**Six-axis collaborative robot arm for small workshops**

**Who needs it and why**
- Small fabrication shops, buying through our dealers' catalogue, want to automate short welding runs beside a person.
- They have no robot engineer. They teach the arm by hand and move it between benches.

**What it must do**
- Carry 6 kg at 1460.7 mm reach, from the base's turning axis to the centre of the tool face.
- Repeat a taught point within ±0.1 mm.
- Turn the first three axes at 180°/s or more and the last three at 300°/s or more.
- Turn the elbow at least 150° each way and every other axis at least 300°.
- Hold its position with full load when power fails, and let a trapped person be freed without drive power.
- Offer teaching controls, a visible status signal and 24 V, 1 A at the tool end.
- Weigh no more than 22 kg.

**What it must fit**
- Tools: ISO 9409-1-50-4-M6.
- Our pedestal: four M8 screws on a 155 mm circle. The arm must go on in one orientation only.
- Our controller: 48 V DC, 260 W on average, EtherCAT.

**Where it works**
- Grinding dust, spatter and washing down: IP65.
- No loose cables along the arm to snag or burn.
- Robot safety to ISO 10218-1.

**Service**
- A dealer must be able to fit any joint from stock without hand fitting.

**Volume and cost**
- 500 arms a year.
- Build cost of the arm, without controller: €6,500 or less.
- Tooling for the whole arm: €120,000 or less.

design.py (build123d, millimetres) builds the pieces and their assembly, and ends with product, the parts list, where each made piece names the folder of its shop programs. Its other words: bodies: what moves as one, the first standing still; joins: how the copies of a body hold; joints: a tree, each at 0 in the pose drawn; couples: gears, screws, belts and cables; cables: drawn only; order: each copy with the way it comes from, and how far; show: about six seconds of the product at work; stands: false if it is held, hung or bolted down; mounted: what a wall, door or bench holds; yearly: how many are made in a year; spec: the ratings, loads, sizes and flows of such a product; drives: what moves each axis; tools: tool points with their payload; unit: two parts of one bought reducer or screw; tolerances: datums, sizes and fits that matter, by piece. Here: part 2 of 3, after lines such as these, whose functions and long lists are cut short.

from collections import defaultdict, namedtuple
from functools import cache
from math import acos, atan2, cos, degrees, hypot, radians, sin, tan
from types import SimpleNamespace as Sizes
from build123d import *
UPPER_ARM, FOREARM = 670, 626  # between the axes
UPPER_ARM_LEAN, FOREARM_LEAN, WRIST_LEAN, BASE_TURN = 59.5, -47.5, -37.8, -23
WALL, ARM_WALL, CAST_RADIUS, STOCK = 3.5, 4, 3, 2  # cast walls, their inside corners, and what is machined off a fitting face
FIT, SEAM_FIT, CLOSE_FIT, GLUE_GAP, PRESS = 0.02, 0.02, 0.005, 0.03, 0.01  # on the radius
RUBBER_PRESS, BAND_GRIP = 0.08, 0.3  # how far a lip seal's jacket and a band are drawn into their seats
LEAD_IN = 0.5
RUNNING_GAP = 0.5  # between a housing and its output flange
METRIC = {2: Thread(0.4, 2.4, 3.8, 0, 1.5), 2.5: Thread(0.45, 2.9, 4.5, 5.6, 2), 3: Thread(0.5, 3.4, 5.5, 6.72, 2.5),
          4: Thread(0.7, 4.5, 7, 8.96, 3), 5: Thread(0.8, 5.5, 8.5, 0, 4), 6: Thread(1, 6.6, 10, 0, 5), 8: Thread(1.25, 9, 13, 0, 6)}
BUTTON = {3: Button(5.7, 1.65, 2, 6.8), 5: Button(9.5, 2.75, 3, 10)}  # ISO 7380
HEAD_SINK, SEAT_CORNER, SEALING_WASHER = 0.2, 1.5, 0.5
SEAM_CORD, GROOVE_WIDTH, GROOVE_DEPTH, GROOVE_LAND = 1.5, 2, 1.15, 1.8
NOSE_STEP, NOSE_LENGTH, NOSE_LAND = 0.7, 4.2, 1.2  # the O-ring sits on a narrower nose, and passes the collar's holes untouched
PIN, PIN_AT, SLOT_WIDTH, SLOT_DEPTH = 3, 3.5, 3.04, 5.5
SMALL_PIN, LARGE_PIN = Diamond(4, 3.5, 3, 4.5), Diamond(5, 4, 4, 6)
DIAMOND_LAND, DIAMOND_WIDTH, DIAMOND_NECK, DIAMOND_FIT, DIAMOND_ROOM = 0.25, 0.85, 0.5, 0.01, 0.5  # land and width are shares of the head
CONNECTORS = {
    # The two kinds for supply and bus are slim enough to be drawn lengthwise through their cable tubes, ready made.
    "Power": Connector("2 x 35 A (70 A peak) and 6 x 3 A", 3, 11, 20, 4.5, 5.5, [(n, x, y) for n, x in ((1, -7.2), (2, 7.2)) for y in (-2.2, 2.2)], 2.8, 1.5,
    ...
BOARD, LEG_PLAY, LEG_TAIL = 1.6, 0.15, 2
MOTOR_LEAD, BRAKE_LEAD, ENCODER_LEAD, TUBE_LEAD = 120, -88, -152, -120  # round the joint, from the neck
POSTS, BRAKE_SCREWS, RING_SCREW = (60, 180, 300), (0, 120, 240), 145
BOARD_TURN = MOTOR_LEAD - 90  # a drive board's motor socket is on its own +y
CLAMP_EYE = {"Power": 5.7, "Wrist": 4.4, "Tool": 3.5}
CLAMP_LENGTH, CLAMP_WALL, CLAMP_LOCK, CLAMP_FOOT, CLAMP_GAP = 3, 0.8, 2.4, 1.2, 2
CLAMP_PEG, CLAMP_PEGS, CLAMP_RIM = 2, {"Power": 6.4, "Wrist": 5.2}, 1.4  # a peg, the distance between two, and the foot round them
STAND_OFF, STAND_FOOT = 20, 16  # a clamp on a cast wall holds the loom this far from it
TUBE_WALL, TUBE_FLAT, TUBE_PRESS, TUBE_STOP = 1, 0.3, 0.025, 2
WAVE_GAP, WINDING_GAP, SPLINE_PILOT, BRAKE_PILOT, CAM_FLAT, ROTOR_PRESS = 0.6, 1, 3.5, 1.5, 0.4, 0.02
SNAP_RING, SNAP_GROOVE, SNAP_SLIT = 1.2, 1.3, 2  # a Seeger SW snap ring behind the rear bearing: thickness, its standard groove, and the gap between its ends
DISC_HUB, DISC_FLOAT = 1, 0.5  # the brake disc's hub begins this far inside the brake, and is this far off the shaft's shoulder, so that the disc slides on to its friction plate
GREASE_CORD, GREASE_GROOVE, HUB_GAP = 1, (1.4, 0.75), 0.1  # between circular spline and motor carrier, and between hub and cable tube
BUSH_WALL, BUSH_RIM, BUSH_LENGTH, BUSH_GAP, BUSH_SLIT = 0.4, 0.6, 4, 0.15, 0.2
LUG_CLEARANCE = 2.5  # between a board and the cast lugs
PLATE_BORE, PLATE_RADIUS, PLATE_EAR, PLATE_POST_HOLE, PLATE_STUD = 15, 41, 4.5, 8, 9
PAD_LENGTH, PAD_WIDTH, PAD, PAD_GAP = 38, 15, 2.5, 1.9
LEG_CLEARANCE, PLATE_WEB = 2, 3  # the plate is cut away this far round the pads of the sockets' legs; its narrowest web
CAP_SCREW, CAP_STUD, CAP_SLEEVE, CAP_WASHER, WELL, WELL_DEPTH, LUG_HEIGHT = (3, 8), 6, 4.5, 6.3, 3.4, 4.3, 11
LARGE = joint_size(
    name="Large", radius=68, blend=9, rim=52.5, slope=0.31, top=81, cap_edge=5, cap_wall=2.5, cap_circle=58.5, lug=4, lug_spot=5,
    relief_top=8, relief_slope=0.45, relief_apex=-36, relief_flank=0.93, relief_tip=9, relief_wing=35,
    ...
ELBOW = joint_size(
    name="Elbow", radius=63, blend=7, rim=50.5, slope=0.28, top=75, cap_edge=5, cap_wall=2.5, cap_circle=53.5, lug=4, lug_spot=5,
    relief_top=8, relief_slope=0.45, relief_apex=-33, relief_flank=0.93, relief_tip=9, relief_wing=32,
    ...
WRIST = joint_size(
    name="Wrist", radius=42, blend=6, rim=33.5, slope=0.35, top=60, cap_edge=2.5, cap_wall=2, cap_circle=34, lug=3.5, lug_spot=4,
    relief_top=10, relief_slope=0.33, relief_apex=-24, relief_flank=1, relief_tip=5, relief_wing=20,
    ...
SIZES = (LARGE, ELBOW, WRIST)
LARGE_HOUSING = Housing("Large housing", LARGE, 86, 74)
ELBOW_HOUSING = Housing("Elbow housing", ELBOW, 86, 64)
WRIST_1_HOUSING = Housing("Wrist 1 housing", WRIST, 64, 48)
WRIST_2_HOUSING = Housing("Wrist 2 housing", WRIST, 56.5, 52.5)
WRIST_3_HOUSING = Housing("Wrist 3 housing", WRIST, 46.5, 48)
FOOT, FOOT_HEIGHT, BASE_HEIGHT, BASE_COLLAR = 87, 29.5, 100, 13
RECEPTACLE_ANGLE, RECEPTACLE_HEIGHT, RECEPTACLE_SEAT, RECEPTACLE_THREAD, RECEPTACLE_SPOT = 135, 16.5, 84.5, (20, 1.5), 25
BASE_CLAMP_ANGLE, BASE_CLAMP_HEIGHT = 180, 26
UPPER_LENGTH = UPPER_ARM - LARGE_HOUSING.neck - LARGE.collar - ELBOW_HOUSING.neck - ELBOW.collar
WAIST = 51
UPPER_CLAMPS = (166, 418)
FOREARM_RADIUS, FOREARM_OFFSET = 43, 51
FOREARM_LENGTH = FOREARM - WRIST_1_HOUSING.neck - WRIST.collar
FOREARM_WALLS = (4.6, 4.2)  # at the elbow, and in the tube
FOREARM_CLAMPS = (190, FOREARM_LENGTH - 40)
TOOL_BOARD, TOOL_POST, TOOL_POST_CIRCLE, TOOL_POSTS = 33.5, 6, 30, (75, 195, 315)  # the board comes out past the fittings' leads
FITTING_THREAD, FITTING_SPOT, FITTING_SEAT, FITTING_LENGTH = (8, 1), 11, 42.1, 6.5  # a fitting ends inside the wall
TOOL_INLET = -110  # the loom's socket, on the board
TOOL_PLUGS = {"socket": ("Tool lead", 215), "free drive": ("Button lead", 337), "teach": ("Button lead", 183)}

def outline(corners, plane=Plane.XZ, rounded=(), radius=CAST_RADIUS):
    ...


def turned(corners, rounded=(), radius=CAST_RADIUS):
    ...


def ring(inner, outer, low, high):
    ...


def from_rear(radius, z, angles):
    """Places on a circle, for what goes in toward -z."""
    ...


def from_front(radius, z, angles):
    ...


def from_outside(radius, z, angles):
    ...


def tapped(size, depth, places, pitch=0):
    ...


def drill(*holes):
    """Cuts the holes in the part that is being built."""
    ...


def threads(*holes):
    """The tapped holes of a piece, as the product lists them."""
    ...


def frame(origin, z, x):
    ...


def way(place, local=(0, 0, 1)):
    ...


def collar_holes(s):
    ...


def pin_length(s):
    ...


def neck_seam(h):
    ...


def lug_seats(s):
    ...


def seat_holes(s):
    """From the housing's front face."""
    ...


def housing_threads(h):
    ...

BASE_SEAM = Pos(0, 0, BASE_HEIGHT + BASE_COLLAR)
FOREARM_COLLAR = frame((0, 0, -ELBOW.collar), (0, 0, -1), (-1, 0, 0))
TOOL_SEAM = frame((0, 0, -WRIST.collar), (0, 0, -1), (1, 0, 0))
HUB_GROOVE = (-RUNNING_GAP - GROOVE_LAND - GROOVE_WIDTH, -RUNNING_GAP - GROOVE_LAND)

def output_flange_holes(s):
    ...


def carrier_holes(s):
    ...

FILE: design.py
def rear_plate_profile(s):
    """A transition fit in the carrier's slotted end. It locates the rotor by the rear bearing, and the brake by a pilot."""
    lip, spigot, top, pilot = s.inner_ring + 1, s.stator + GLUE_GAP - CLOSE_FIT, s.plate_spigot + s.plate_flange, s.brake_pilot - FIT
    return [(s.bearing_seat + PRESS, 0, LEAD_IN), (spigot, 0, LEAD_IN), (spigot, s.plate_spigot), (s.carrier_radius, s.plate_spigot), (s.carrier_radius, top, 0.3),
            (pilot, top), (pilot, top + BRAKE_PILOT, 0.3), (lip, top + BRAKE_PILOT), (lip, s.bearing_width), (s.bearing_seat + PRESS, s.bearing_width)]


def rear_plate_holes(s):
    top = s.plate_spigot + s.plate_flange
    return [tapped(s.post_screw, top + 1, from_rear(s.post_circle, top, BRAKE_SCREWS)),
            tapped(s.plate_screw[0], s.plate_screw[1] - s.carrier_wall + 1.5, from_outside(s.stator, s.plate_spigot / 2, POSTS))]


def rear_plate(s):
    with BuildPart() as part:
        revolve(outline(rear_plate_profile(s)), Axis.Z)
        drill(*rear_plate_holes(s))
    return part.part


def make_large_rear_plate():
    return rear_plate(LARGE)


def make_elbow_rear_plate():
    return rear_plate(ELBOW)


def make_wrist_rear_plate():
    return rear_plate(WRIST)


def shaft_steps(s):
    """Radius and end of each step, from the wave generator's seat to the brake's. The front bearing passes over the seal's track untouched."""
    ends = (s.spline_at + s.cam_length, s.bearing_at - 1, s.floor_at, s.floor_at + 1, s.stack_at - 1, s.plate_at, s.brake_at + DISC_HUB - DISC_FLOAT, s.spline_at + s.shaft_length)
    radii = (s.cam_bore + s.cam_press, s.shaft_end, s.journal + PRESS / 2, s.rotor_seat, s.rotor_stop, s.rotor_seat + ROTOR_PRESS, s.journal + PRESS / 2, s.shaft_end - FIT)
    return [(r, z - s.spline_at) for r, z in zip(radii, ends)]


def shaft_profile(s, steps=None):
    steps = steps or shaft_steps(s)
    corners = [(s.shaft_bore, 0), (steps[0][0], 0, 0.3)]
    for (r, z), (after, _) in zip(steps, steps[1:]):
        rise = after - r
        if abs(rise) < 0.8:  # a low step is a cone, which leads lip and bearing on
            corners += [(r, z + min(rise, 0)), (after, z + max(rise, 0))]
        else:
            corners += [(r, z), (after, z, 0.3)] if rise > 0 else [(r, z, 0.3), (after, z)]
    return corners + [(steps[-1][0], s.shaft_length, 0.3), (s.shaft_bore, s.shaft_length)]


def shaft_flats(s):
    """Height, beginning and end of each of the two flats."""
    steps = shaft_steps(s)
    return (s.cam_bore - CAM_FLAT, -1, steps[0][1]), (s.shaft_end - s.flat, steps[-2][1], s.shaft_length + 1)


def snap_groove(s):
    """Its two flanks. The ring bears on the rear one; the front one lies under the bearing's rounded edge."""
    flank = s.snap_at + SNAP_RING - s.spline_at
    return flank - SNAP_GROOVE, flank


def rotor_shaft(s):
    with BuildPart() as part:
        revolve(outline(shaft_profile(s)), Axis.Z)
        revolve(outline(ring(s.snap_root, s.rotor_stop, *snap_groove(s))), Axis.Z, mode=Mode.SUBTRACT)
        for flat, low, high in shaft_flats(s):
            extrude(outline(ring(flat, s.rotor_stop, low, high)), s.rotor_stop, both=True, mode=Mode.SUBTRACT)
    return part.part


def make_large_rotor_shaft():
    return rotor_shaft(LARGE)


def make_elbow_rotor_shaft():
    return rotor_shaft(ELBOW)


def make_wrist_rotor_shaft():
    return rotor_shaft(WRIST)


def tolerances(s):
    """The press fits that hold by friction alone, and the snap ring's groove from the bearing's shoulder. Wave generator and rotor are bought with H7 bores."""
    cam, *_, rotor, journal, _ = shaft_steps(s)
    seat = lambda radius, end, size: {"at": (-radius, 0, end - LEAD_IN), "size": size}
    front, flank = snap_groove(s)
    return {f"{s.name} rotor shaft": {"datums": [(s.journal + LEAD_IN, 0, rotor[1]), (journal[0], 0, front - LEAD_IN)],
                                      "features": [seat(*cam, "h6"), seat(*rotor, "h6"), seat(s.snap_root, flank, "h11"),
                                                   {"at": ((s.snap_root + s.journal) / 2, 0, flank), "place": 0.02}]},
            f"{s.name} cable tube": {"features": [seat(s.tube, s.tube_seat, "h7")]},
            f"{s.name} output flange": {"features": [seat(s.tube - TUBE_PRESS, s.hub_at, "H7")]}}


def tube_flat_at(s):
    """Where the flat for the output encoder's set screw begins."""
    return s.output_ring_at + 1 - s.tube_front


def cable_tube(s):
    """Hard chromed for the lip seal; it goes through the lip behind a fitting cone."""
    with BuildPart() as part:
        revolve(outline([(s.tube - TUBE_WALL, 0), (s.tube, 0, 0.3), (s.tube, s.tube_length, LEAD_IN), (s.tube - TUBE_WALL, s.tube_length)]), Axis.Z)
        extrude(outline(ring(s.tube - TUBE_FLAT, s.tube + 1, tube_flat_at(s), s.tube_length + 1)), s.tube, both=True, mode=Mode.SUBTRACT)
    return part.part


def make_large_cable_tube():
    return cable_tube(LARGE)


def make_elbow_cable_tube():
    return cable_tube(ELBOW)


def make_wrist_cable_tube():
    return cable_tube(WRIST)


def plate_corners(s):
    """For each ear: where its flank leaves the ring and meets the tip, the tip's other end, and where that flank meets the ring."""
    lean = degrees(acos((PLATE_RADIUS - PLATE_EAR) / s.cap_circle))
    spoke = lambda radius, angle: Vector(radius, 0).rotate(Axis.Z, angle)
    return [(spoke(PLATE_RADIUS, a - lean), spoke(s.cap_circle, a) + spoke(PLATE_EAR, a - lean),
             spoke(s.cap_circle, a) + spoke(PLATE_EAR, a + lean), spoke(PLATE_RADIUS, a + lean)) for a in POSTS]


def plate_holes(s):
    """Diameter and places: the cables' way, the board's posts and the cap's."""
    return ((2 * PLATE_BORE, [Location()]), (PLATE_POST_HOLE, from_rear(s.post_circle, 0, POSTS)), (METRIC[CAP_SCREW[0]].clear, from_rear(s.cap_circle, 0, POSTS)))


def plate_windows(s):
    """Place, length and width of the window under each row of live legs. One that would leave a thin web runs out to the bore or the rim."""
    for kind, at in drive_sockets(s).values():
        socket, centre = CONNECTORS[kind], at.position
        room = socket.leg_pad / 2 + LEG_CLEARANCE
        for row in sorted({x for _, x, _ in socket.legs}):
            radius = hypot(*tuple((at * Pos(row, 0, 0)).position)[:2])
            inner = radius - room if radius - room > PLATE_BORE + PLATE_WEB else PLATE_BORE - room
            outer = radius + room if radius + 2 * room < PLATE_RADIUS else PLATE_RADIUS + room
            angle = BOARD_TURN + degrees(atan2(centre.Y, centre.X))
            yield from_rear((inner + outer) / 2, 0, [angle])[0], outer - inner, 2 * (max(y for _, _, y in socket.legs) + room)


def plate_flat(s):
    ears = plate_corners(s)
    with BuildSketch() as sketch:
        with BuildLine():
            for (root, first, second, other), (following, *_) in zip(ears, [*ears[1:], ears[0]]):
                TangentArc(first, second, tangent=Line(root, first) % 1)
                TangentArc(other, following, tangent=Line(second, other) % 1)
        make_face()
        for d, places in plate_holes(s):
            with Locations(*places):
                Circle(d / 2, mode=Mode.SUBTRACT)
        for at, length, width in plate_windows(s):
            with Locations(at):
                RectangleRounded(length, width, LEG_CLEARANCE, mode=Mode.SUBTRACT)
    return sketch.sketch


def heat_plate(s):
    with BuildPart() as part:
        extrude(plate_flat(s), s.heat_plate, dir=(0, 0, 1))
    return part.part


def make_large_heat_plate():
    return heat_plate(LARGE)


def make_elbow_heat_plate():
    return heat_plate(ELBOW)


def socket_at(kind, face, angle, inward=False):
    """A socket on a board, by the radius at which the wires leave its plug."""
    half = CONNECTORS[kind].depth / 2
    return kind, Rot(0, 0, angle) * Pos(face + half if inward else face - half, 0, BOARD) * Rot(0, 0, 180 * inward)


def drive_sockets(s):
    sockets = {"neck": (s.neck_plug, s.plug_face, 0), "tube": (s.tube_plug, s.tube_bend + CLAMP_LENGTH + CLAMP_GAP, TUBE_LEAD),
               "motor": (s.motor_plug, s.motor_face, MOTOR_LEAD), "brake": ("Two pole", s.plug_face, BRAKE_LEAD), "encoder": ("Signal", s.plug_face, ENCODER_LEAD)}
    return {name: socket_at(kind, face, angle - BOARD_TURN, name == "tube") for name, (kind, face, angle) in sockets.items()}


def tool_sockets():
    """The tool board lies face down, so its angles run the other way."""
    return {"tube": socket_at("Wrist", 15, TOOL_INLET, True), **{name: socket_at(kind, 20, -angle) for name, (kind, angle) in TOOL_PLUGS.items()}}


def clamp_at(sockets):
    """The clamp that holds the twisting loom in front of its plug."""
    kind, at = sockets["tube"]
    return at * Pos(CONNECTORS[kind].depth / 2 + CLAMP_GAP + CLAMP_LENGTH / 2, 0, 0)


def clamp_pegs(kind):
    return [Pos(0, side * CLAMP_PEGS[kind] / 2, 0) for side in (-1, 1)]


def neck_pegs(kind):
    """Beside the front corners of a socket, for the clamp that reaches over the board's edge."""
    return [Pos(CONNECTORS[kind].depth / 2, side * (CONNECTORS[kind].width / 2 + CLAMP_PEG), 0) for side in (-1, 1)]


def peg_holes(sockets):
    places = [clamp_at(sockets) * peg for peg in clamp_pegs(sockets["tube"][0])]
    if "neck" in sockets:
        kind, at = sockets["neck"]
        places += [at * peg for peg in neck_pegs(kind)]
    return places


def board_scallops(s):
    """Where a board would come too near the cast lugs: places and radius."""
    return from_rear(s.cap_circle, 0, [angle - BOARD_TURN for angle in POSTS if s.cap_circle - s.lug - s.board < LUG_CLEARANCE]), s.lug + LUG_CLEARANCE


def board(radius, bore, circle, angles, screw, sockets, scallops=((), 0)):
    on_board = lambda at: (at.position.X, at.position.Y)
    with BuildPart() as part:
        with BuildSketch():
            Circle(radius)
            if bore:
                Circle(bore, mode=Mode.SUBTRACT)
            for at in scallops[0]:
                with Locations(at):
                    Circle(scallops[1], mode=Mode.SUBTRACT)
            with Locations(*from_rear(circle, 0, angles)):
                Circle(screw / 2 + 0.1, mode=Mode.SUBTRACT)
            with Locations(*map(on_board, peg_holes(sockets))):
                Circle(CLAMP_PEG / 2, mode=Mode.SUBTRACT)
            for kind, at in sockets.values():
                for _, x, y in CONNECTORS[kind].legs:
                    with Locations(on_board(at * Pos(x, y, 0))):
                        Circle(CONNECTORS[kind].leg_hole / 2, mode=Mode.SUBTRACT)
        extrude(amount=BOARD)
    return part.part


def drive_board(s):
    return board(s.board, s.tube + 1, s.post_circle, [angle - BOARD_TURN for angle in POSTS], s.post_screw, drive_sockets(s), board_scallops(s))


def make_arm_drive_board():
    return drive_board(LARGE)


def make_elbow_drive_board():
    return drive_board(ELBOW)


def make_wrist_drive_board():
    return drive_board(WRIST)


def make_tool_board():
    return board(TOOL_BOARD, 0, TOOL_POST_CIRCLE, [-angle for angle in TOOL_POSTS], WRIST.post_screw, tool_sockets())


# ---------------------------------------------------------------- bought units
# The reducer's parts have z = 0 at the housing's front face.

def race(s, play=0.0):
    r, half = s.hub + 0.15, s.roller + play
    return [(r - half, s.race_at), (r, s.race_at - half), (r + half, s.race_at), (r, s.race_at + half)]


def gear_head_at(s):
    return s.seat - s.gear_screw[1] + s.seat_ring - 1


def gear_groove(s):
    """Middle, width and root of the groove for the flange's O-ring."""
    return s.seat - 0.9 - s.gear_cord, s.gear_cord * 4 / 3, s.gear_flange - 0.77 * s.gear_cord


def race_ends(s):
    return RUNNING_GAP + s.output_seal[1], s.race_at + s.roller + 2.5


def spline_flange_at(s):
    return s.carrier_at - spline_holes(s)[0].depth - 2.5


def make_reducer_case(s):
    (middle, width, root), (low, high), size = gear_groove(s), race_ends(s), s.gear_screw[0]
    seal, front, end = s.output_seal[0], RUNNING_GAP, spline_flange_at(s)
    with BuildPart() as part:
        revolve(outline([(seal, front, 0.3), (s.gear_flange - FIT, front), (s.gear_flange - FIT, s.seat, LEAD_IN), (s.gear_body, s.seat), (s.gear_body, end),
                         (s.spline_rim, end), (s.spline_rim, s.spline_at), (s.hub + 0.5, s.spline_at), (s.hub + 0.5, high), (s.race, high), (s.race, low), (seal, low)]), Axis.Z)
        revolve(outline(ring(root, s.gear_flange, middle - width / 2, middle + width / 2)), Axis.Z, mode=Mode.SUBTRACT)
        with Locations(*from_front(s.gear_circle, front, s.gear_angles)):
            CounterBoreHole(METRIC[size].clear / 2, METRIC[size].head / 2 + 0.25, gear_head_at(s) - front, s.seat)
        with Locations(*from_rear(s.gear_circle, s.seat, [180])):
            Hole(SMALL_PIN.head / 2 + FIT, SMALL_PIN.head_length + DIAMOND_ROOM)
    return part.part


def make_bearing_outer_ring(s):
    with BuildPart() as part:
        revolve(outline(ring(s.hub + 0.3, s.race, *race_ends(s))), Axis.Z)
        revolve(outline(race(s, 0.03)), Axis.Z, mode=Mode.SUBTRACT)
    return part.part


def make_crossed_rollers(s):
    return turned(race(s))


def hub_holes(s):
    return [tapped(s.output_screw[0], s.cup_at - s.hub_at, from_front(s.output_circle, s.hub_at, s.output_angles))]


def tube_ring_at(s):
    """The middle of the hub's web."""
    return s.cup_at + (s.hub_at - s.cup_at) / 4

def make_bearing_inner_ring(s):
    """An O-ring in its bore stands still on the cable tube, and shuts the grease in on the output side."""
    rear, bore, relief, web = race_ends(s)[1], s.tube + HUB_GAP, s.output_circle - s.output_screw[0], (s.hub_at + s.cup_at) / 2
    width, depth = GREASE_GROOVE
    with BuildPart() as part:
        revolve(outline([(bore, web, 0.3), (relief, web), (relief, s.hub_at), (s.hub, s.hub_at, LEAD_IN), (s.hub, rear), (s.cup + 1, rear),
                         (s.cup + 1, s.cup_at), (bore, s.cup_at)]), Axis.Z)
        revolve(outline(ring(s.tube, s.tube + depth, tube_ring_at(s) - width / 2, tube_ring_at(s) + width / 2)), Axis.Z, mode=Mode.SUBTRACT)
        revolve(outline(race(s, 0.03)), Axis.Z, mode=Mode.SUBTRACT)
        with Locations(*hub_holes(s)[0].places):
            Hole(s.output_screw[0] / 2, s.cup_at - s.hub_at)
        with Locations(*from_front(s.output_circle, s.hub_at, [0])):
            Hole(s.output_pin.head / 2 + FIT, s.output_pin.head_length + DIAMOND_ROOM)
    return part.part


def make_flexspline(s):
    skin, web, end = 0.5, s.cup_at + 1.5, s.spline_at + s.cam_length
    return turned([(s.tube + 0.5, s.cup_at), (s.cup_boss, s.cup_at), (s.cup_boss, web), (s.cup, web, 0.6), (s.cup, end), (s.cup - skin, end),
                   (s.cup - skin, web + skin, 0.3), (s.cup_boss, web + skin), (s.cup_boss, web + 2), (s.tube + 0.5, web + 2)])


def spline_holes(s):
    return [tapped(s.carrier_screw[0], s.carrier_screw[1] - s.carrier_flange + 1.2, from_rear(s.carrier_circle, s.carrier_at, s.carrier_angles))]


def grease_groove(s):
    """Its inner radius."""
    return s.pilot + 1


def make_circular_spline(s):
    recess, flange, (width, depth) = s.carrier_at - SPLINE_PILOT, spline_flange_at(s), GREASE_GROOVE
    with BuildPart() as part:
        revolve(outline([(s.cup + 0.05, s.spline_at), (s.spline_rim, s.spline_at), (s.spline_rim, flange), (s.gear_body, flange), (s.gear_body, s.carrier_at, LEAD_IN),
                         (s.pilot, s.carrier_at, 0.3), (s.pilot, recess), (s.cup + 0.05, recess)]), Axis.Z)
        revolve(outline(ring(grease_groove(s), grease_groove(s) + width, s.carrier_at - depth, s.carrier_at)), Axis.Z, mode=Mode.SUBTRACT)
        drill(*spline_holes(s))
    return part.part


def flatted_bore(radius, flat, low, high):
    """Cuts the bore that sits on the shaft's flat."""
    with BuildSketch(Plane.XY.offset(low)) as bore:
        Circle(radius)
        split(bisect_by=Plane.YZ.offset(radius - flat + FIT), keep=Keep.BOTTOM)
    extrude(bore.sketch, high - low, mode=Mode.SUBTRACT)


def make_wave_generator(s):
    """Its hub stands out in front, as the seat of the seal on the cable tube."""
    hub, rim, outer, low, high = s.shaft_end + 3, s.cup * 0.72, s.cup - 0.55, s.spline_at, s.spline_at + s.cam_length
    nose = low - s.tube_seal - LEAD_IN
    with BuildPart() as part:
        revolve(outline([(0, low), (s.shaft_end, low), (s.shaft_end, nose, LEAD_IN), (hub, nose), (hub, high - 3), (rim, high - 3), (rim, low), (outer, low, 0.3), (outer, high, 0.3), (0, high)]), Axis.Z)
        flatted_bore(s.cam_bore, CAM_FLAT, low, high)
    return part.part


def make_lip_seal(shaft, outer, width):
    wall = min(0.9, 0.3 * (outer - shaft))
    return turned([(shaft + wall / 2, 0), (outer + RUBBER_PRESS, 0), (outer + RUBBER_PRESS, width), (outer - wall, width), (outer - wall, wall), (shaft + wall + 0.3, wall),
                   (shaft + wall, width - 0.6), (shaft - 0.1, width - 0.9)])


def make_grommet(hole, length):
    """It keeps the wires off the edge of a hole of this radius. It is slit along one side, so that it goes round wires that have their plugs on."""
    outer = hole - BUSH_GAP
    with BuildPart() as part:
        revolve(outline([(outer - BUSH_WALL, -length), (outer, -length, 0.2), (outer, 0), (hole + 1, 0), (hole + 1, BUSH_RIM), (outer - BUSH_WALL, BUSH_RIM, 0.2)]), Axis.Z)
        Box(50, BUSH_SLIT, 50, align=(Align.MIN, Align.CENTER, Align.CENTER), mode=Mode.SUBTRACT)
    return part.part


def wire_height(kind):
    return CONNECTORS[kind].height + CONNECTORS[kind].head / 2


def add_tie(loom, at):
    """Adds the strap round the z of this place, and its lock on +y, to the part that is being built."""
    eye = CLAMP_EYE[loom] / 2
    with Locations(at):
        Cylinder(eye + CLAMP_WALL, CLAMP_LENGTH)
        with Locations((0, eye, 0)):
            Box(CLAMP_LOCK, CLAMP_LOCK, CLAMP_LENGTH, align=(Align.CENTER, Align.MIN, Align.CENTER))
        Cylinder(eye, 4 * CLAMP_LENGTH, mode=Mode.SUBTRACT)


def add_pegs(places):
    with Locations(*places):
        Cylinder(CLAMP_PEG / 2 - 0.1, BOARD, align=(Align.CENTER, Align.CENTER, Align.MAX))


def make_cable_clamp(kind, loom):
    """It is bonded on the board, where two pegs take the pull, and holds the loom level with the plug's wires."""
    with BuildPart() as part:
        Box(CLAMP_LENGTH, CLAMP_PEGS[kind] + CLAMP_PEG, CLAMP_FOOT, align=(Align.CENTER, Align.CENTER, Align.MIN))
        Box(CLAMP_LENGTH, CLAMP_EYE[loom], wire_height(kind), align=(Align.CENTER, Align.CENTER, Align.MIN))
        add_pegs(clamp_pegs(kind))
        add_tie(loom, Pos(0, 0, wire_height(kind)) * Rot(0, 90, 0))
    return part.part


def make_neck_clamp(s):
    """In its socket's coordinates. It is bonded and pegged on the board, leads the loom over the edge on a saddle, and ties it below."""
    kind, bend = s.neck_plug, s.cable_way - s.plug_face
    socket, eye, pegs = CONNECTORS[kind], CLAMP_EYE[kind] / 2, neck_pegs(kind)
    face, top = socket.depth / 2, wire_height(kind) - bend
    with BuildPart() as part:
        with BuildSketch(Plane.XY.offset(CLAMP_FOOT)):
            wide, narrow = pegs[1].position.Y + CLAMP_RIM, eye + CLAMP_WALL / 2
            half = [(face - CLAMP_RIM, wide), (face + CLAMP_RIM, wide), (face + bend - eye / 2, narrow)]
            Polygon(*[(x, -y) for x, y in half], *half[::-1], align=None)
            Rectangle(socket.depth + 0.4, socket.width + 0.4, mode=Mode.SUBTRACT)
        extrude(amount=top - CLAMP_LENGTH - CLAMP_FOOT)
        with Locations((face - s.plug_face, 0, 0)):
            Cylinder(s.board + 0.3, 2 * bend, align=(Align.CENTER, Align.CENTER, Align.MAX), mode=Mode.SUBTRACT)
        with BuildSketch(Plane.XY.offset(top)), Locations((face + bend, 0)):
            Circle(eye + CLAMP_WALL / 4)
        revolve(axis=Axis((face, 0, top), (0, -1, 0)), revolution_arc=90, mode=Mode.SUBTRACT)
        add_pegs(pegs)
        add_tie(kind, Pos(face + bend, 0, top - CLAMP_LENGTH / 2))
    return part.part


def make_wall_clamp(loom, radius, across=False):
    """The loom runs along z, and the foot is on +x. That is bonded in a tube of this radius, which lies along the loom or across it."""
    axis = (90 * across, 0, 0)
    with BuildPart() as part:
        with Locations((STAND_OFF - radius, 0, 0)):
            Cylinder(radius - GLUE_GAP, STAND_FOOT, rotation=axis)
            Cylinder(radius - CLAMP_FOOT, STAND_FOOT, rotation=axis, mode=Mode.SUBTRACT)
        Box(2 * STAND_OFF, STAND_FOOT, STAND_FOOT + 1, align=(Align.MIN, Align.CENTER, Align.CENTER), mode=Mode.INTERSECT)
        Box(STAND_OFF - CLAMP_FOOT / 2, CLAMP_EYE[loom], CLAMP_LENGTH, align=(Align.MIN, Align.CENTER, Align.CENTER))
        add_tie(loom, Location())
    return part.part


def make_thermal_pad():
    with BuildPart() as part:
        Box(PAD_WIDTH, PAD_LENGTH, PAD)
    return part.part


def make_tube_bush(s):
    """It centres the reader on the cable tube before the posts are tightened, and then steadies the tube's far end."""
    bore, outer, low = s.tube + 2 * FIT, s.tube + 1, 1 - s.tube_bush
    return turned([(bore, low, 0.3), (outer, low, 0.3), (outer, 0), (outer + 3, 0), (outer + 3, 1), (bore, 1)])


def make_stator(s):
    """z = 0 at the front of the laminations."""
    inner, outer = s.stator_bore + 0.6, s.stator - 1.6
    return turned([(s.stator_bore, 0), (inner, 0), (inner, -s.winding, 1.2), (outer, -s.winding, 1.2), (outer, 0), (s.stator, 0), (s.stator, s.stack), (outer, s.stack),
                   (outer, s.stack + s.winding, 1.2), (inner, s.stack + s.winding, 1.2), (inner, s.stack), (s.stator_bore, s.stack)])


def make_rotor(s):
    hub, outer, length = s.rotor_seat + 1.5, s.stator_bore - 0.5, s.stack + 2
    yoke, web = outer * 0.8, length / 2 - 1.5
    return turned([(s.rotor_seat, 0), (hub, 0), (hub, web), (yoke, web), (yoke, 0), (outer, 0), (outer, length), (yoke, length), (yoke, length - web),
                   (hub, length - web), (hub, length), (s.rotor_seat, length)])


def ball_track(s, play=0.0):
    return Pos(0, 0, s.bearing_width / 2) * Torus((s.journal + s.bearing_seat) / 2, s.bearing_width / 4 + play, mode=Mode.PRIVATE)


def make_ball_bearing_inner(s):
    with BuildPart() as part:
        revolve(outline(ring(s.journal, s.inner_ring, 0, s.bearing_width)), Axis.Z)
        add(ball_track(s, 0.03), mode=Mode.SUBTRACT)
    return part.part


def make_ball_bearing_outer(s):
    with BuildPart() as part:
        revolve(outline([(s.inner_ring + 0.2, 0), (s.bearing_seat, 0, 0.3), (s.bearing_seat, s.bearing_width, 0.3), (s.inner_ring + 0.2, s.bearing_width)]), Axis.Z)
        add(ball_track(s))
    return part.part


def make_wave_washer(s):
    # Flat, at its fitted height; free, its waves stand three times as high
    return turned(ring(s.inner_ring + 1, s.bearing_seat - 0.2, 0, WAVE_GAP))


def make_snap_ring(s):
    with BuildPart() as part:
        revolve(outline(ring(s.snap_root, s.snap_root + s.snap_height, 0, SNAP_RING)), Axis.Z)
        Box(s.bearing_seat, SNAP_SLIT, s.bearing_width, align=(Align.MIN, Align.CENTER, Align.CENTER), mode=Mode.SUBTRACT)
    return part.part


def brake_head_at(s):
    return s.brake_screw - 1.8 * s.post_screw


def brake_holes(s):
    return [tapped(s.post_screw, s.post_stud + 1, from_rear(s.post_circle, s.brake_length, POSTS))]


def make_brake_magnet(s):
    """Friction plate, armature, springs and coil, round the room for the disc."""
    bore, size = s.shaft_end + 3, s.post_screw
    with BuildPart() as part:
        revolve(outline([(s.brake_pilot, 0, 0.3), (s.brake, 0), (s.brake, s.brake_length, LEAD_IN), (bore, s.brake_length), (bore, 4.5), (s.brake_disc + 0.5, 4.5),
                         (s.brake_disc + 0.5, 2), (s.brake_pilot, 2)]), Axis.Z)
        with Locations(*from_rear(s.post_circle, s.brake_length, BRAKE_SCREWS)):
            CounterBoreHole(METRIC[size].clear / 2, METRIC[size].head / 2 + 0.25, s.brake_length - brake_head_at(s))
        drill(*brake_holes(s))
    return part.part


def make_brake_disc(s):
    hub = s.shaft_end + 2.5
    with BuildPart() as part:
        revolve(outline([(0, DISC_HUB), (hub, DISC_HUB), (hub, 2.1), (s.brake_disc, 2.1), (s.brake_disc, 4.4), (hub, 4.4), (hub, 9), (0, 9)]), Axis.Z)
        flatted_bore(s.shaft_end, s.flat, DISC_HUB, 9)
    return part.part


def ring_screw(s, bore, inset=0):
    """The set screw in an encoder ring's hub."""
    return tapped(s.set_screw[0], s.set_screw[1] + inset, from_outside(bore + s.set_screw[1], (s.ring_length + 1.2) / 2, [0]))


def make_encoder_ring(s, bore):
    """A magnet disc at z = 0, on a hub."""
    hub = bore + s.set_screw[1]
    with BuildPart() as part:
        revolve(outline([(bore + FIT, 0), (s.ring, 0), (s.ring, 1.2), (hub, 1.2), (hub, s.ring_length), (bore + FIT, s.ring_length)]), Axis.Z)
        with Locations(*ring_screw(s, bore).places):
            Hole(s.set_screw[0] / 2, s.set_screw[1] + 1)
    return part.part


def make_encoder_reader(s):
    with BuildPart() as part:
        with BuildSketch():
            Circle(s.post_circle + 3.5)
            Circle(s.tube + 1 + GLUE_GAP, mode=Mode.SUBTRACT)
            with Locations(*from_rear(s.post_circle, 0, POSTS)):
                Circle(METRIC[s.post_screw].clear / 2, mode=Mode.SUBTRACT)
        extrude(amount=s.reader)
        with Locations(*from_rear(s.ring - 2.5, s.reader / 2, (0, 120, 240))):
            Box(4, 5, s.reader + 2 * s.ring_gap - 1)
    return part.part


def make_socket(kind):
    width, depth, height = CONNECTORS[kind][2:5]
    with BuildPart() as part:
        with BuildSketch():
            Rectangle(depth, width)
        extrude(amount=height)
        extrude(plug_nose(kind, 0.05), height, mode=Mode.SUBTRACT)
        for _, x, y in CONNECTORS[kind].legs:
            with Locations((x, y)):
                Cylinder(CONNECTORS[kind].leg_hole / 2 - LEG_PLAY, BOARD + LEG_TAIL, align=(Align.CENTER, Align.CENTER, Align.MAX))
    return part.part


def plug_nose(kind, play=0):
    """One corner is cut off, so that it goes in one way only."""
    x, y = (size / 2 - 0.8 + play for size in (CONNECTORS[kind].depth, CONNECTORS[kind].width))
    return outline([(-x, -y), (x, -y), (x, y, 1.5), (-x, y)], Plane.XY.offset(1))


def make_plug(kind):
    width, depth, height, head = CONNECTORS[kind][2:6]
    with BuildPart() as part:
        with BuildSketch(Plane.XY.offset(height)):
            RectangleRounded(depth, width, 0.6)
        extrude(amount=head)
        extrude(plug_nose(kind), height - 1)
    return part.part


def make_base_receptacle():
    r = RECEPTACLE_THREAD[0] / 2
    with BuildPart() as part:
        revolve(outline([(0, -8), (r, -8, 0.8), (r, 0), (r + 1.5, 0), (r + 1.5, 20, 0.8), (r - 0.5, 20), (r - 0.5, 10), (0, 10)]), Axis.Z)
        with BuildSketch():
            RegularPolygon(RECEPTACLE_SPOT / 2 - 0.2, 12)
        extrude(amount=5)
        for circle, count, pin in ((6.5, 4, 1), (2.8, 6, 0.5)):
            with Locations((0, 0, 13)), PolarLocations(circle, count):
                Cylinder(pin, 8)
    return part.part


def make_tool_socket():
    r = FITTING_THREAD[0] / 2
    with BuildPart() as part:
        revolve(outline([(0, -FITTING_LENGTH), (r, -FITTING_LENGTH, 0.5), (r, 0), (r + 1, 0), (r + 1, 2), (r, 2), (r, 6.5, 0.4), (r - 1, 6.5), (r - 1, 5), (0, 5)]), Axis.Z)
        with Locations((0, 0, 5)), PolarLocations(1.9, 8):
            Hole(0.35, 3)
    return part.part


def make_push_button(height):
    r = FITTING_THREAD[0] / 2
    return turned([(0, -FITTING_LENGTH), (r, -FITTING_LENGTH, 0.5), (r, 0), (r + 0.6, 0), (r + 0.6, 0.8, 0.4), (r - 0.8, 0.8), (r - 0.8, 0.3), (r - 1.1, 0.3),
                   (r - 1.1, height, 0.3), (0, height)])


# ---------------------------------------------------------------- standard parts

def hexagon_socket(key, top, depth):
    with BuildSketch(Plane.XY.offset(top)) as socket:
        RegularPolygon(key / 2, 6, major_radius=False)
    extrude(socket.sketch, -depth, mode=Mode.SUBTRACT)


def make_cap_screw(d, length):
    with BuildPart() as part:
        revolve(outline([(0, -length), (d / 2, -length, d / 10), (d / 2, 0), (METRIC[d].head / 2, 0), (METRIC[d].head / 2, d, d / 10), (0, d)]), Axis.Z)
        hexagon_socket(METRIC[d].key, d, 0.55 * d)
    return part.part


def make_countersunk_screw(d, length):
    head = METRIC[d].sunk / 2
    with BuildPart() as part:
        revolve(outline([(0, -length), (d / 2, -length, d / 10), (d / 2, d / 2 - head), (head, 0), (0, 0)]), Axis.Z)
        hexagon_socket(METRIC[d].key - 0.5, 0, 0.44 * d)
    return part.part


def make_button_screw(d, length):
    head, height, key, _ = BUTTON[d]
    with BuildPart() as part:
        with BuildSketch(Plane.XZ):
            with BuildLine():
                Polyline((0.7 * key, height), (0, height), (0, -length), (0.4 * d, -length), (d / 2, d / 10 - length), (d / 2, 0), (head / 2, 0), (head / 2, d / 10))
                RadiusArc((head / 2, d / 10), (0.7 * key, height), -1.1 * d)
            make_face()
        revolve(axis=Axis.Z)
        hexagon_socket(key, height, 0.35 * d)
    return part.part


def make_set_screw(d, length):
    with BuildPart() as part:
        revolve(outline([(0, -length), (d / 2, -length, d / 8), (d / 2, 0), (0, 0)]), Axis.Z)
        hexagon_socket(d / 2, 0, 0.5 * d)
    return part.part


def make_sealing_washer():
    return turned(ring(CAP_SCREW[0] / 2 + 0.05, CAP_WASHER / 2, 0, SEALING_WASHER))


def make_cap_sleeve(length):
    return turned([(CAP_SCREW[0] / 2 + 0.1, 0), (CAP_SLEEVE / 2, 0, 0.2), (CAP_SLEEVE / 2, length), (CAP_SCREW[0] / 2 + 0.1, length)])


def make_dowel(d, length):
    return turned([(0, 0), (d / 2, 0, 0.3), (d / 2, length, 0.3), (0, length)])


def make_diamond_pin(pin):
    """The shank lies below z = 0, with a grinding relief under the shoulder. The head bears on two lands across y, and is relieved along x."""
    r, shank, neck, crest = pin.head / 2, pin.shank / 2, (pin.shank - DIAMOND_NECK) / 2, (pin.head - DIAMOND_FIT) / 2
    with BuildPart() as part:
        revolve(outline([(0, -pin.shank_length), (shank, -pin.shank_length, 0.3), (shank, -DIAMOND_NECK), (neck, -DIAMOND_NECK), (neck, 0),
                         (crest, 0), (crest, pin.head_length, LEAD_IN), (0, pin.head_length)]), Axis.Z)
        with BuildSketch():
            Polygon((DIAMOND_LAND * r, -r), (2 * r, -r), (2 * r, r), (DIAMOND_LAND * r, r), (DIAMOND_WIDTH * r, 0), align=None)
            mirror(about=Plane.YZ)
        extrude(amount=pin.head_length, mode=Mode.SUBTRACT)
    return part.part


def standoff_threads(d, length, stud):
    pitch = METRIC[d].pitch
    return [{"male": True, "d": d, "pitch": pitch, "from": [0, 0, 0], "to": [0, 0, -stud]},
            {"male": False, "d": d, "pitch": pitch, "from": [0, 0, length], "to": [0, 0, length - min(length - 1, 8)]}]


def make_standoff(d, length, stud):
    with BuildPart() as part:
        with BuildSketch():
            RegularPolygon(METRIC[d].head / 2, 6, major_radius=False)
        extrude(amount=length)
        revolve(outline([(0, -stud), (d / 2, -stud, d / 10), (d / 2, 0), (0, 0)]), Axis.Z)
        with Locations((0, 0, length)):
            Hole(d / 2, min(length - 1, 8))
    return part.part


def make_o_ring(middle, cord):
    with BuildPart() as part:
        Torus(middle, cord / 2)
    return part.part


# ---------------------------------------------------------------- the pose

X, Z = Vector(1, 0, 0), Vector(0, 0, 1)


def leaning(angle):
    return Vector(0, sin(radians(angle)), cos(radians(angle)))


def across_seam(turning, carried):
    """From one housing's axis, over its output, to the axis of the housing that it carries."""
    return turning.front + turning.size.slide + carried.size.collar + carried.neck


UPPER_WAY, FOREARM_WAY, WRIST_WAY, TOOL_WAY = leaning(UPPER_ARM_LEAN), leaning(FOREARM_LEAN), leaning(WRIST_LEAN), leaning(WRIST_LEAN - 90)
AT_J1 = Z * (BASE_HEIGHT + BASE_COLLAR + LARGE.slide + LARGE_HOUSING.front)
AT_J2 = AT_J1 - X * across_seam(LARGE_HOUSING, LARGE_HOUSING)
AT_J3 = AT_J2 + UPPER_WAY * UPPER_ARM
AT_FOREARM = AT_J3 + X * (ELBOW_HOUSING.front + ELBOW.slide + ELBOW.collar)
AT_J4 = AT_FOREARM + X * FOREARM_OFFSET + FOREARM_WAY * FOREARM
AT_J5 = AT_J4 - X * across_seam(WRIST_1_HOUSING, WRIST_2_HOUSING)
AT_J6 = AT_J5 + WRIST_WAY * across_seam(WRIST_2_HOUSING, WRIST_3_HOUSING)
AT_TOOL = AT_J6 + TOOL_WAY * (WRIST_3_HOUSING.front + WRIST.slide + WRIST.collar)

IN_BASE = Rot(0, 0, BASE_TURN)
IN_UPPER_ARM = frame(AT_J2 + UPPER_WAY * (LARGE_HOUSING.neck + LARGE.collar), UPPER_WAY, -X)
IN_FOREARM = frame(AT_FOREARM, X, FOREARM_WAY)
IN_TOOL = frame(AT_TOOL, TOOL_WAY, WRIST_WAY)
IN_J1, IN_J2, IN_J3 = frame(AT_J1, Z, -X), frame(AT_J2, -X, UPPER_WAY), frame(AT_J3, -X, -UPPER_WAY)
IN_J4, IN_J5, IN_J6 = frame(AT_J4, X, -FOREARM_WAY), frame(AT_J5, -WRIST_WAY, X), frame(AT_J6, -TOOL_WAY, -WRIST_WAY)

# name, housing, its place, its link, the link on the output, the seam on the output, limit, and the angle in this pose
Joint = namedtuple("Joint", "name housing place link output seam limit angle")
JOINTS = (
    Joint("J1", LARGE_HOUSING, IN_J1, "shoulder", "base", IN_BASE * BASE_SEAM, 360, -BASE_TURN),
    Joint("J2", LARGE_HOUSING, IN_J2, "upper arm", "shoulder", IN_J1 * neck_seam(LARGE_HOUSING), 360, UPPER_ARM_LEAN),
    Joint("J3", ELBOW_HOUSING, IN_J3, "upper arm", "forearm", IN_FOREARM * FOREARM_COLLAR, 165, FOREARM_LEAN - UPPER_ARM_LEAN),
    Joint("J4", WRIST_1_HOUSING, IN_J4, "forearm", "wrist 1", IN_J5 * neck_seam(WRIST_2_HOUSING), 360, FOREARM_LEAN - WRIST_LEAN),
    Joint("J5", WRIST_2_HOUSING, IN_J5, "wrist 1", "wrist 2", IN_J6 * neck_seam(WRIST_3_HOUSING), 360, -90),
    Joint("J6", WRIST_3_HOUSING, IN_J6, "wrist 2", "tool", IN_TOOL * TOOL_SEAM, 360, 0))
LINKS = ("base", "shoulder", "upper arm", "forearm", "wrist 1", "wrist 2", "tool")


def carries_housing(j):
    """The first two joints turn their own housings."""
    return LINKS.index(j.link) > LINKS.index(j.output)


# The clamps on the cast walls: the wall's radius, and their places
BASE_INSIDE, UPPER_INSIDE, FOREARM_INSIDE = LARGE.neck_radius - WALL, WAIST - ARM_WALL, FOREARM_RADIUS - FOREARM_WALLS[1]
FOREARM_LOOM_AT = FOREARM_OFFSET + FOREARM_INSIDE - STAND_OFF
WALL_CLAMPS = {"base": [IN_BASE * from_rear(BASE_INSIDE - STAND_OFF, BASE_CLAMP_HEIGHT, [BASE_CLAMP_ANGLE])[0] * Rot(-90, 0, 0)],
               "upper arm": [IN_UPPER_ARM * Pos(UPPER_INSIDE - STAND_OFF, 0, z) for z in UPPER_CLAMPS],
               "forearm": [IN_FOREARM * frame((x, 0, FOREARM_LOOM_AT), X, Z) for x in FOREARM_CLAMPS]}
# From the middle of its link, each one's way to the nearer end and this far beyond it
WAY_OUT = 35
CLAMP_WAYS = {"base": [[(0, BASE_CLAMP_HEIGHT + WAY_OUT, 0)]],
              "upper arm": [[(0, 0, -UPPER_CLAMPS[0] - WAY_OUT)], [(0, 0, UPPER_LENGTH - UPPER_CLAMPS[1] + WAY_OUT)]],
              "forearm": [[(0, 0, -FOREARM_CLAMPS[0]), (-FOREARM_LOOM_AT - WAY_OUT, 0, 0)], [(0, 0, FOREARM_LENGTH - FOREARM_CLAMPS[1] + WAY_OUT)]]}

# ---------------------------------------------------------------- parts list

WHITE, ORANGE, SILVER = "#f2f2f0 paint", "#dc4620", "anodised aluminium"
# The castings are heat treated to T6 before they are machined: their walls bear reversing loads, and their threads the preload of 10.9 screws.
CASTING, BAR = "aluminium A356", "aluminium 6061-T6"
# Seam and output screws clamp too little metal to stay tight by their stretch: they are bought coated with a locking and sealing adhesive (DIN 267-27).
# Every other screw but the caps' goes in with medium threadlocker
COATED = " with pre-applied thread lock"
PIECES, PLACES, BODIES, JOINS = {}, defaultdict(list), {link: [] for link in LINKS}, []


def made(name, material, finish, **more):
    PIECES[name] = {"folder": name.lower().replace(" ", "_"), "material": material, "finish": finish, **more}
    return name


def bought(name, catalogue, **more):
    PIECES[name] = {"bought": catalogue, **more}
    return name


def unit(name, catalogue, material, finish, grams, **more):
    return bought(name, catalogue, material=material, finish=finish, grams=grams, **more)


def cap_screw(d, length):
    coat = COATED * any((d, length) == s.output_screw for s in SIZES)
    return bought(f"Cap screw M{d}x{length}", f"ISO4762 M{d}x{length}{coat}", finish="blackened steel")


def sunk_screw(d, length):
    return bought(f"Countersunk screw M{d}x{length}", f"ISO10642 M{d}x{length}")


def button_screw(d, length):
    return bought(f"Button screw M{d}x{length}", f"ISO7380 M{d}x{length}{COATED}", finish="blackened steel")


def lip_seal(name, shaft, outer, width):
    return unit(name, f"rotary shaft seal {2 * shaft:g} x {2 * outer:g} x {width}", "rubber NBR", "black rubber", round(outer / 6))


def grommet(name, hole):
    return unit(name, f"slit nylon grommet bush for a {2 * hole:g} mm hole", "PA6", "black plastic", round(hole / 40, 1))


def dowel(d, length):
    return bought(f"Dowel {d}x{length}", f"ISO2338 {d}x{length}")


def diamond_pin(pin):
    words = "hardened diamond locating pin, head {} g6 x {}, shank {} m6 x {}".format(*pin)
    return unit(f"Diamond pin {pin.head}x{pin.head_length + pin.shank_length:g}", words, "bearing steel 100Cr6", "steel", 0.5 if pin is SMALL_PIN else 1)


def standoff(d, length, stud):
    return unit(f"Standoff M{d}x{length}", f"hexagon standoff M{d} x {length}, female and a stud of {stud}", "brass C360", "nickel",
                round(0.018 * d * d * (length + 3), 1), threads=standoff_threads(d, length, stud))


def o_ring(name, root, cord):
    return bought(name, f"ORING {int(2 * root)}x{cord}")


def fit(name, place, body):
    """Adds a copy to the product, and gives its name."""
    PLACES[name].append(place)
    copy = f"{name}-{len(PLACES[name])}"
    BODIES.setdefault(body, []).append(copy)
    return copy


def fit_all(name, places, body):
    return [fit(name, place, body) for place in places]


def placed(name, piece):
    return [place * piece for place in PLACES[name]]


def put(copies, toward=None, travel=0):
    step = {"put": [copies] if isinstance(copies, str) else copies}
    return {**step, "from": toward, "travel": round(travel, 1)} if travel else step


def put_each(name, places, body, travel):
    """Parts that go in along their own axes, one after the other."""
    return [put(fit(name, at, body), way(at), travel) for at in places]


def group(name, *steps):
    return {"group": name, "steps": list(steps)}


def stretched(copy):
    # Rubber rings stay closed: they are stretched or folded into their grooves, and a band waits on its link until the seam is screwed
    return {"put": [copy], "in_place": "opened"}


def join(one, other, how):
    JOINS.append([one, other, how])


# ---------------------------------------------------------------- putting it together

def dress_spigot(s, seam, owner, body):
    """The pin and the O-ring of a spigot."""
    length = pin_length(s)
    at = seam * from_outside(s.collar_radius - 0.5 - length, -PIN_AT, [0])[0]
    pin = fit(dowel(PIN, length), at, body)
    join(pin, owner, "press")
    seal = fit(o_ring(f"{s.name} seam O ring", s.gland - GROOVE_DEPTH, SEAM_CORD), seam * Pos(0, 0, NOSE_LAND + GROOVE_WIDTH / 2 - s.spigot_length), body)
    return [put(pin, way(at), length + 2), stretched(seal)]


def close_seam(s, seam, body, band_name=None, width=0):
    screws = [seam * at for at in collar_holes(s).places]
    band_piece = made(band_name or f"{s.name} band", "silicone", f"{ORANGE} rubber")
    return [*put_each(button_screw(*s.seam_screw), screws, body, s.seam_screw[1] + 5), stretched(fit(band_piece, seam * Pos(0, 0, -(width or s.collar)), body))]


def fit_clamp(name, loom, foot, grams, at, owner, body):
    clamp = fit(unit(name, f"locking cable tie {CLAMP_LENGTH} wide, drawn to {CLAMP_EYE[loom]:g}, on {foot}", "PA6", "black plastic", grams), at, body)
    join(clamp, owner, "glue")
    return clamp


def fit_wall_clamps(link, loom, owner):
    """They are bonded with epoxy, within a hand's reach of the open ends."""
    foot = f"a stand-off of {STAND_OFF} for bonding"
    return [{**put(fit_clamp(f"{link.capitalize()} loom clamp", loom, foot, 0.7, at, owner, link)), "path": [way(at, move) for move in [(-STAND_OFF, 0, 0), *moves]]}
            for at, moves in zip(WALL_CLAMPS[link], CLAMP_WAYS[link])]


def fit_sockets(sockets, board_copy, place, body, loom, later=()):
    """Gives the steps at the board, and those of the plugs that come later."""
    steps, plugs = [], []
    for name, (kind, at) in sockets.items():
        pair = [fit(unit(f"{kind} {half}", f"keyed latching plug and socket 60 V, {CONNECTORS[kind].rating}", "PA6-GF30 V0", finish, CONNECTORS[kind].grams), place * at, body)
                for half, finish in (("socket", "black plastic"), ("plug", "white plastic"))]
        join(pair[0], board_copy, "solder")
        if name in later:
            plugs.append(put(pair.pop(), way(place), 15))
        steps.append(put(pair, way(place), 15))
    clamps = [fit_clamp(f"{loom} loom clamp", loom, "a foot with two pegs", 0.2, place * clamp_at(sockets), board_copy, body)]
    if "neck" in sockets:
        kind, at = sockets["neck"]
        clamps.append(fit_clamp(f"{kind} neck clamp", kind, "an edge saddle with two pegs", 0.5, place * at, board_copy, body))
    return [*steps, put(clamps, way(place), 15)], plugs

def build_motor(j, at, rotor_body, cam):
    """Shaft, rotor and bearings, in the carrier with its stator; then the wave generator goes on the shaft's flat."""
    s, rear = j.housing.size, way(j.place)
    motor = f"frameless brushless motor {2 * s.stator:g} x {s.stack}, 48 V {s.motor}, with thermistor"
    shaft = fit(made(f"{s.name} rotor shaft", "alloy steel 42CrMo4", "blackened steel"), at(s.spline_at), rotor_body)
    rotor = fit(unit(f"{s.name} rotor", motor, "steel C45", "nickel", s.motor_grams[1]), at(s.stack_at - 1), rotor_body)
    carrier = fit(made(f"{s.name} motor carrier", BAR, SILVER), at(s.carrier_at), j.link)
    stator = fit(unit(f"{s.name} stator", motor, "steel C45", "copper", s.motor_grams[0]), at(s.stack_at), j.link)
    # Both lips face the reducer's grease.
    seal = fit(lip_seal(f"{s.drive} input seal", s.shaft_end, *s.input_seal), at(s.bearing_at - 1.5) * Rot(180, 0, 0), j.link)
    tube_seal = fit(lip_seal(f"{s.drive} tube seal", s.tube, s.shaft_end, s.tube_seal), at(s.spline_at) * Rot(180, 0, 0), rotor_body)
    lead_at = at(s.carrier_at) * carrier_holes(s)[2].places[0]
    lead_bush = fit(grommet(f"{s.drive} lead bush", s.lead_hole / 2), lead_at, j.link)
    front, back = ([fit(bought(f"{s.drive} bearing {half} ring", f"BEARING {s.bearing[0]}"), at(z), body)
                    for half, body in (("inner", rotor_body), ("outer", j.link))] for z in (s.bearing_at, s.plate_at))
    washer = fit(unit(f"{s.drive} wave washer", f"wave spring washer {2 * s.inner_ring + 2:g} x {2 * s.bearing_seat - 0.4:g}, free height 1.8", "spring steel", "blackened steel", round(s.bearing_seat ** 2 / 400, 1), flexible=True),
                 at(s.washer_at), j.link)
    snap_ring = fit(unit(f"{s.drive} snap ring", f"snap ring for shafts {s.snap_name} x {SNAP_RING}, in graded thicknesses", "spring steel", "blackened steel", 1, flexible=True),
                    at(s.snap_at), rotor_body)
    plate = fit(made(f"{s.name} rear plate", BAR, SILVER, threads=threads(*rear_plate_holes(s))), at(s.plate_at), j.link)
    for one, other in ((rotor, shaft), (front[0], shaft), (back[0], shaft), (cam, shaft), (seal, carrier), (tube_seal, cam)):
        join(one, other, "press")
    for one, other in ((stator, carrier), (lead_bush, carrier)):
        join(one, other, "glue")
    # The rear bearing locates the shaft and takes the wave generator's thrust both ways, between a shoulder and a snap ring that is picked for under 0.05 of play.
    # The front one slides in its seat, against the wave washer, so no press goes through the balls; the shaft stands on its rear end while the wave generator is pressed on.
    join(back[1], plate, "glue")
    screws = [at(s.carrier_at) * place * Pos(0, 0, -HEAD_SINK) for place in carrier_holes(s)[1].places]
    return rotor, stator, group(
        f"{j.name} motor", put(carrier), put(seal, -rear, 10), put(washer, rear, 70), put(stator, rear, 70), put(lead_bush, way(lead_at), 8),
        group(f"{j.name} rotor", put(shaft), put(rotor, rear, 100), put(front, -rear, 40), put(back, rear, 50), put(snap_ring, rear, 40)),
        put(f"@{j.name} rotor", rear, 90),
        put(plate, rear, 50), *put_each(sunk_screw(*s.plate_screw), screws, j.link, 12), put(cam, -rear, 25), put(tube_seal, -rear, 10))


def build_joint(j):
    """The cartridge on the bench, then in its housing. Gives the steps, and the copies that the drive names."""
    s, rear, rotor_body = j.housing.size, way(j.place), f"{j.name} rotor"
    at = lambda z: j.place * Pos(0, 0, z - j.housing.front)
    out = j.seam * Pos(0, 0, s.slide)

    reducer = "strain wave reducer size {}, {}:1, light case, with crossed-roller output bearing; mean {} N m, peak {}, momentary {}".format(s.gear_size, s.ratio, *s.gear_limits)
    parts = (("reducer case", at(0), j.link, []), ("output bearing outer ring", at(0), j.link, []), ("crossed rollers", at(0), j.link, []),
             ("output bearing inner ring", out, j.output, hub_holes(s)), ("circular spline", at(0), j.link, spline_holes(s)), ("flexspline", out, j.output, []),
             ("wave generator", at(0), rotor_body, []))
    gear = [fit(unit(f"{s.name} {name}", reducer, *(("aluminium 7075-T6", SILVER) if name == "reducer case" else ("alloy steel 42CrMo4", "steel")), grams,
                     threads=threads(*holes)), place, body) for (name, place, body, holes), grams in zip(parts, s.gear_grams)]
    case, *_, cup, cam = gear
    rotor, stator, motor_steps = build_motor(j, at, rotor_body, cam)
    grease_ring = fit(o_ring(f"{s.name} grease O ring", grease_groove(s), GREASE_CORD), at(s.carrier_at - GREASE_GROOVE[1] / 2), j.link)
    tube_ring = fit(o_ring(f"{s.drive} tube O ring", s.tube, GREASE_CORD), out * Pos(0, 0, tube_ring_at(s)), j.output)
    seal = fit(lip_seal(f"{s.name} output seal", s.hub, *s.output_seal), at(RUNNING_GAP), j.link)  # a special size, from the reducer's maker
    gear_ring = fit(o_ring(f"{s.name} reducer O ring", gear_groove(s)[2], s.gear_cord), at(gear_groove(s)[0]), j.link)
    join(seal, case, "press")

    heavy = s.drive == "Arm"
    brake_unit = f"spring-applied brake 48 V {s.brake_watts} W, {s.brake_torque} N m"
    brake = [fit(unit(f"{s.drive_name} brake magnet", brake_unit, "steel C45", "blackened steel", s.brake_grams[0], threads=threads(*brake_holes(s))), at(s.brake_at), j.link),
             fit(unit(f"{s.drive_name} brake disc", brake_unit, "steel C45", "#8a6a45 plastic", s.brake_grams[1]), at(s.brake_at), rotor_body)]
    rings = []
    for name, bore, inset, place, body in (("motor", s.shaft_end, s.flat, at(s.reader_at - s.ring_gap) * Rot(180, 0, 0), rotor_body),
                                           ("output", s.tube, TUBE_FLAT, at(s.output_ring_at) * Rot(0, 0, RING_SCREW), j.output)):
        hole = ring_screw(s, bore, inset)
        copy = fit(unit(f"{s.drive} {name} encoder ring", f"magnetic ring on hub, {2 * s.ring} x {2 * bore:g}, absolute track", BAR, "dark grey plastic",
                        12 if heavy else 4, threads=threads(hole)), place, body)
        screw = bought(f"Set screw M{s.set_screw[0]}x{s.set_screw[1]}", "ISO4026 M{}x{}".format(*s.set_screw))
        rings.append([put(copy, rear, 40), *put_each(screw, [place * hole.places[0] * Pos(0, 0, -inset)], body, 8)])
    reader = fit(unit(f"{s.drive} encoder reader", f"two-sided absolute encoder read head 3.3 V, 19 bits, {2 * s.post_circle + 7} across", "FR4", "green plastic",
                      14 if heavy else 5), at(s.reader_at), j.link)
    tube_bush = fit(unit(f"{s.drive} tube bush", f"flanged plain bearing {2 * s.tube} x {2 * s.tube + 2} x {s.tube_bush}", "PA6", "#55585c plastic", round(s.tube / 15, 1)),
                    at(s.reader_at + s.reader), j.link)
    join(tube_bush, reader, "glue")
    circle = lambda radius, z, angles: [at(z) * place for place in from_rear(radius, 0, angles)]
    posts = [fit_all(standoff(s.post_screw, length, s.post_stud), circle(s.post_circle, z, POSTS), j.link)
             for length, z in zip(s.posts, (s.posts_at, s.reader_at + s.reader))]
    cartridge = group(
        f"{j.name} cartridge", put(gear[:-1]), put(seal, -rear, 20), stretched(gear_ring), stretched(tube_ring), put(grease_ring, rear, 5),
        motor_steps, put(f"@{j.name} motor", rear, 30),
        put(fit_all(cap_screw(*s.carrier_screw), circle(s.carrier_circle, s.carrier_at + s.carrier_flange, s.carrier_angles), j.link), rear, 80),
        put(brake, rear, 35), put(fit_all(cap_screw(s.post_screw, s.brake_screw), circle(s.post_circle, s.brake_at + brake_head_at(s), BRAKE_SCREWS), j.link), rear, 30),
        *rings[0], put(posts[0], rear, 15))

    orange = j.housing is WRIST_3_HOUSING
    shell = fit(made(j.housing.name, CASTING, f"{ORANGE} paint" if orange else WHITE, threads=housing_threads(j.housing)), j.place, j.link)
    seat_pin = fit(diamond_pin(SMALL_PIN), at(0) * seat_holes(s)[1].places[0], j.link)
    join(seat_pin, shell, "press")
    flange = fit(made(f"{s.name} output flange", BAR, SILVER, threads=threads(*output_flange_holes(s))), out, j.output)
    tube = fit(made(f"{s.name} cable tube", "stainless steel 304", "chrome"), at(s.tube_front) * Rot(0, 0, RING_SCREW), j.output)
    join(tube, flange, "press")
    # The pin is pressed into the loose flange up to its shoulder, and slips into the hub: no press goes through the reducer.
    output_pin = fit(diamond_pin(s.output_pin), out * Pos(s.output_circle, 0, s.hub_at), j.output)
    join(output_pin, flange, "press")
    hub_ring = fit(o_ring(f"{s.name} hub O ring", s.hub, SEAM_CORD), out * Pos(0, 0, sum(HUB_GROOVE) / 2), j.output)
    gear_screws = [at(0) * place for place in from_front(s.gear_circle, gear_head_at(s), s.gear_angles)]
    # The loom slides and turns freely in both ends of the tube.
    mouth, bush = fit_all(grommet(f"{s.drive} cable bush", s.tube - TUBE_WALL),
                          [out * Pos(0, 0, s.tube_front - TUBE_STOP) * Rot(180, 0, 0), out * Pos(0, 0, s.tube_front + s.tube_length)], j.output)
    join(mouth, flange, "glue")
    join(bush, tube, "glue")
    # The first two joints go into their collars output first, so their slide rings go on here, stuck with grease. The others get theirs once they are mounted.
    slide = fit(made(f"{s.name} slide ring", "acetal (POM)", "#55585c plastic"), j.seam, j.output)
    on_posts = at(s.board_at) * Rot(0, 0, BOARD_TURN)
    board_copy = fit(made(f"{s.drive_name} drive board", "FR4", "green"), on_posts, j.link)
    on_board, _ = fit_sockets(drive_sockets(s), board_copy, on_posts, j.link, "Tool" if j.output == "tool" else s.tube_plug)
    steps = group(
        j.name, put(shell), put(seat_pin, -rear, 20), cartridge, put(f"@{j.name} cartridge", -rear, s.board_at + 10),
        # These screws bear on the case itself, with sealant under their heads. At 3.5 kN (wrist 1.9) they hold 760, 350 and 80 N m by friction.
        put(fit_all(cap_screw(*s.gear_screw), gear_screws, j.link), -rear, 30),
        group(f"{j.name} output", put(flange), put(output_pin, rear, 20), stretched(hub_ring), put(tube, rear, 30),
              *[put(slide, rear, s.tube_length + 5)] * carries_housing(j), *dress_spigot(s, j.seam, flange, j.output)),
        put(f"@{j.name} output", -rear, s.tube_length + 10),
        # The hub's holes go through to the grease, so these screws are coated on the whole of their threads.
        put(fit_all(cap_screw(*s.output_screw), [out * place for place in output_flange_holes(s)[0].places], j.output), -rear, 25),
        group(f"{j.name} reader", put(reader), put(tube_bush, rear, 10)), put(f"@{j.name} reader", rear, 60), put(posts[1], rear, 50), *rings[1],
        *fit_cap_posts(j), put(bush, rear, 10), put(mouth, -rear, 10),
        group(f"{j.name} board", put(board_copy), *on_board), put(f"@{j.name} board", rear, 60),
        put(fit_all(cap_screw(s.post_screw, s.board_screw), circle(s.post_circle, s.board_at + BOARD, POSTS), j.link), rear, 40))
    return steps, Sizes(stator=stator, rotor=rotor, cam=cam, cup=cup, slide=slide)


def fit_cap_posts(j):
    """The posts on the housing's lugs. In the first three joints they clamp the heat plate."""
    s, rear, d = j.housing.size, way(j.place), CAP_SCREW[0]
    on_lugs = [(standoff(d, length, CAP_STUD), j.place * seat) for riser, seat in zip(s.cap_risers, lug_seats(s))
               if (length := riser if s.heat_plate else riser + s.cap_post)]
    steps = [put(fit(name, at, j.link), rear, 50) for name, at in on_lugs]
    if not s.heat_plate:
        return steps
    top = s.boss_at - s.cap_post
    plate = fit(made(f"{s.name} heat plate", "aluminium 5052-H32", "aluminium"), j.place * Pos(0, 0, top - s.heat_plate), j.link)
    pad = fit(unit("Thermal pad", f"thermal gap pad {PAD_LENGTH} x {PAD_WIDTH} x {PAD}, 3 W/m K, adhesive on one side", "silicone", "#7fa8c9 rubber", 4),
              j.place * from_rear(PLATE_BORE + PAD_WIDTH / 2, top + PAD_GAP / 2, [MOTOR_LEAD])[0], j.link)
    join(pad, plate, "glue")
    posts = fit_all(standoff(d, s.cap_post, PLATE_STUD), [j.place * at for at in from_rear(s.cap_circle, top, POSTS)], j.link)
    return [*steps, put(plate, rear, 40), put(posts, rear, 30), put(pad, rear, 30)]
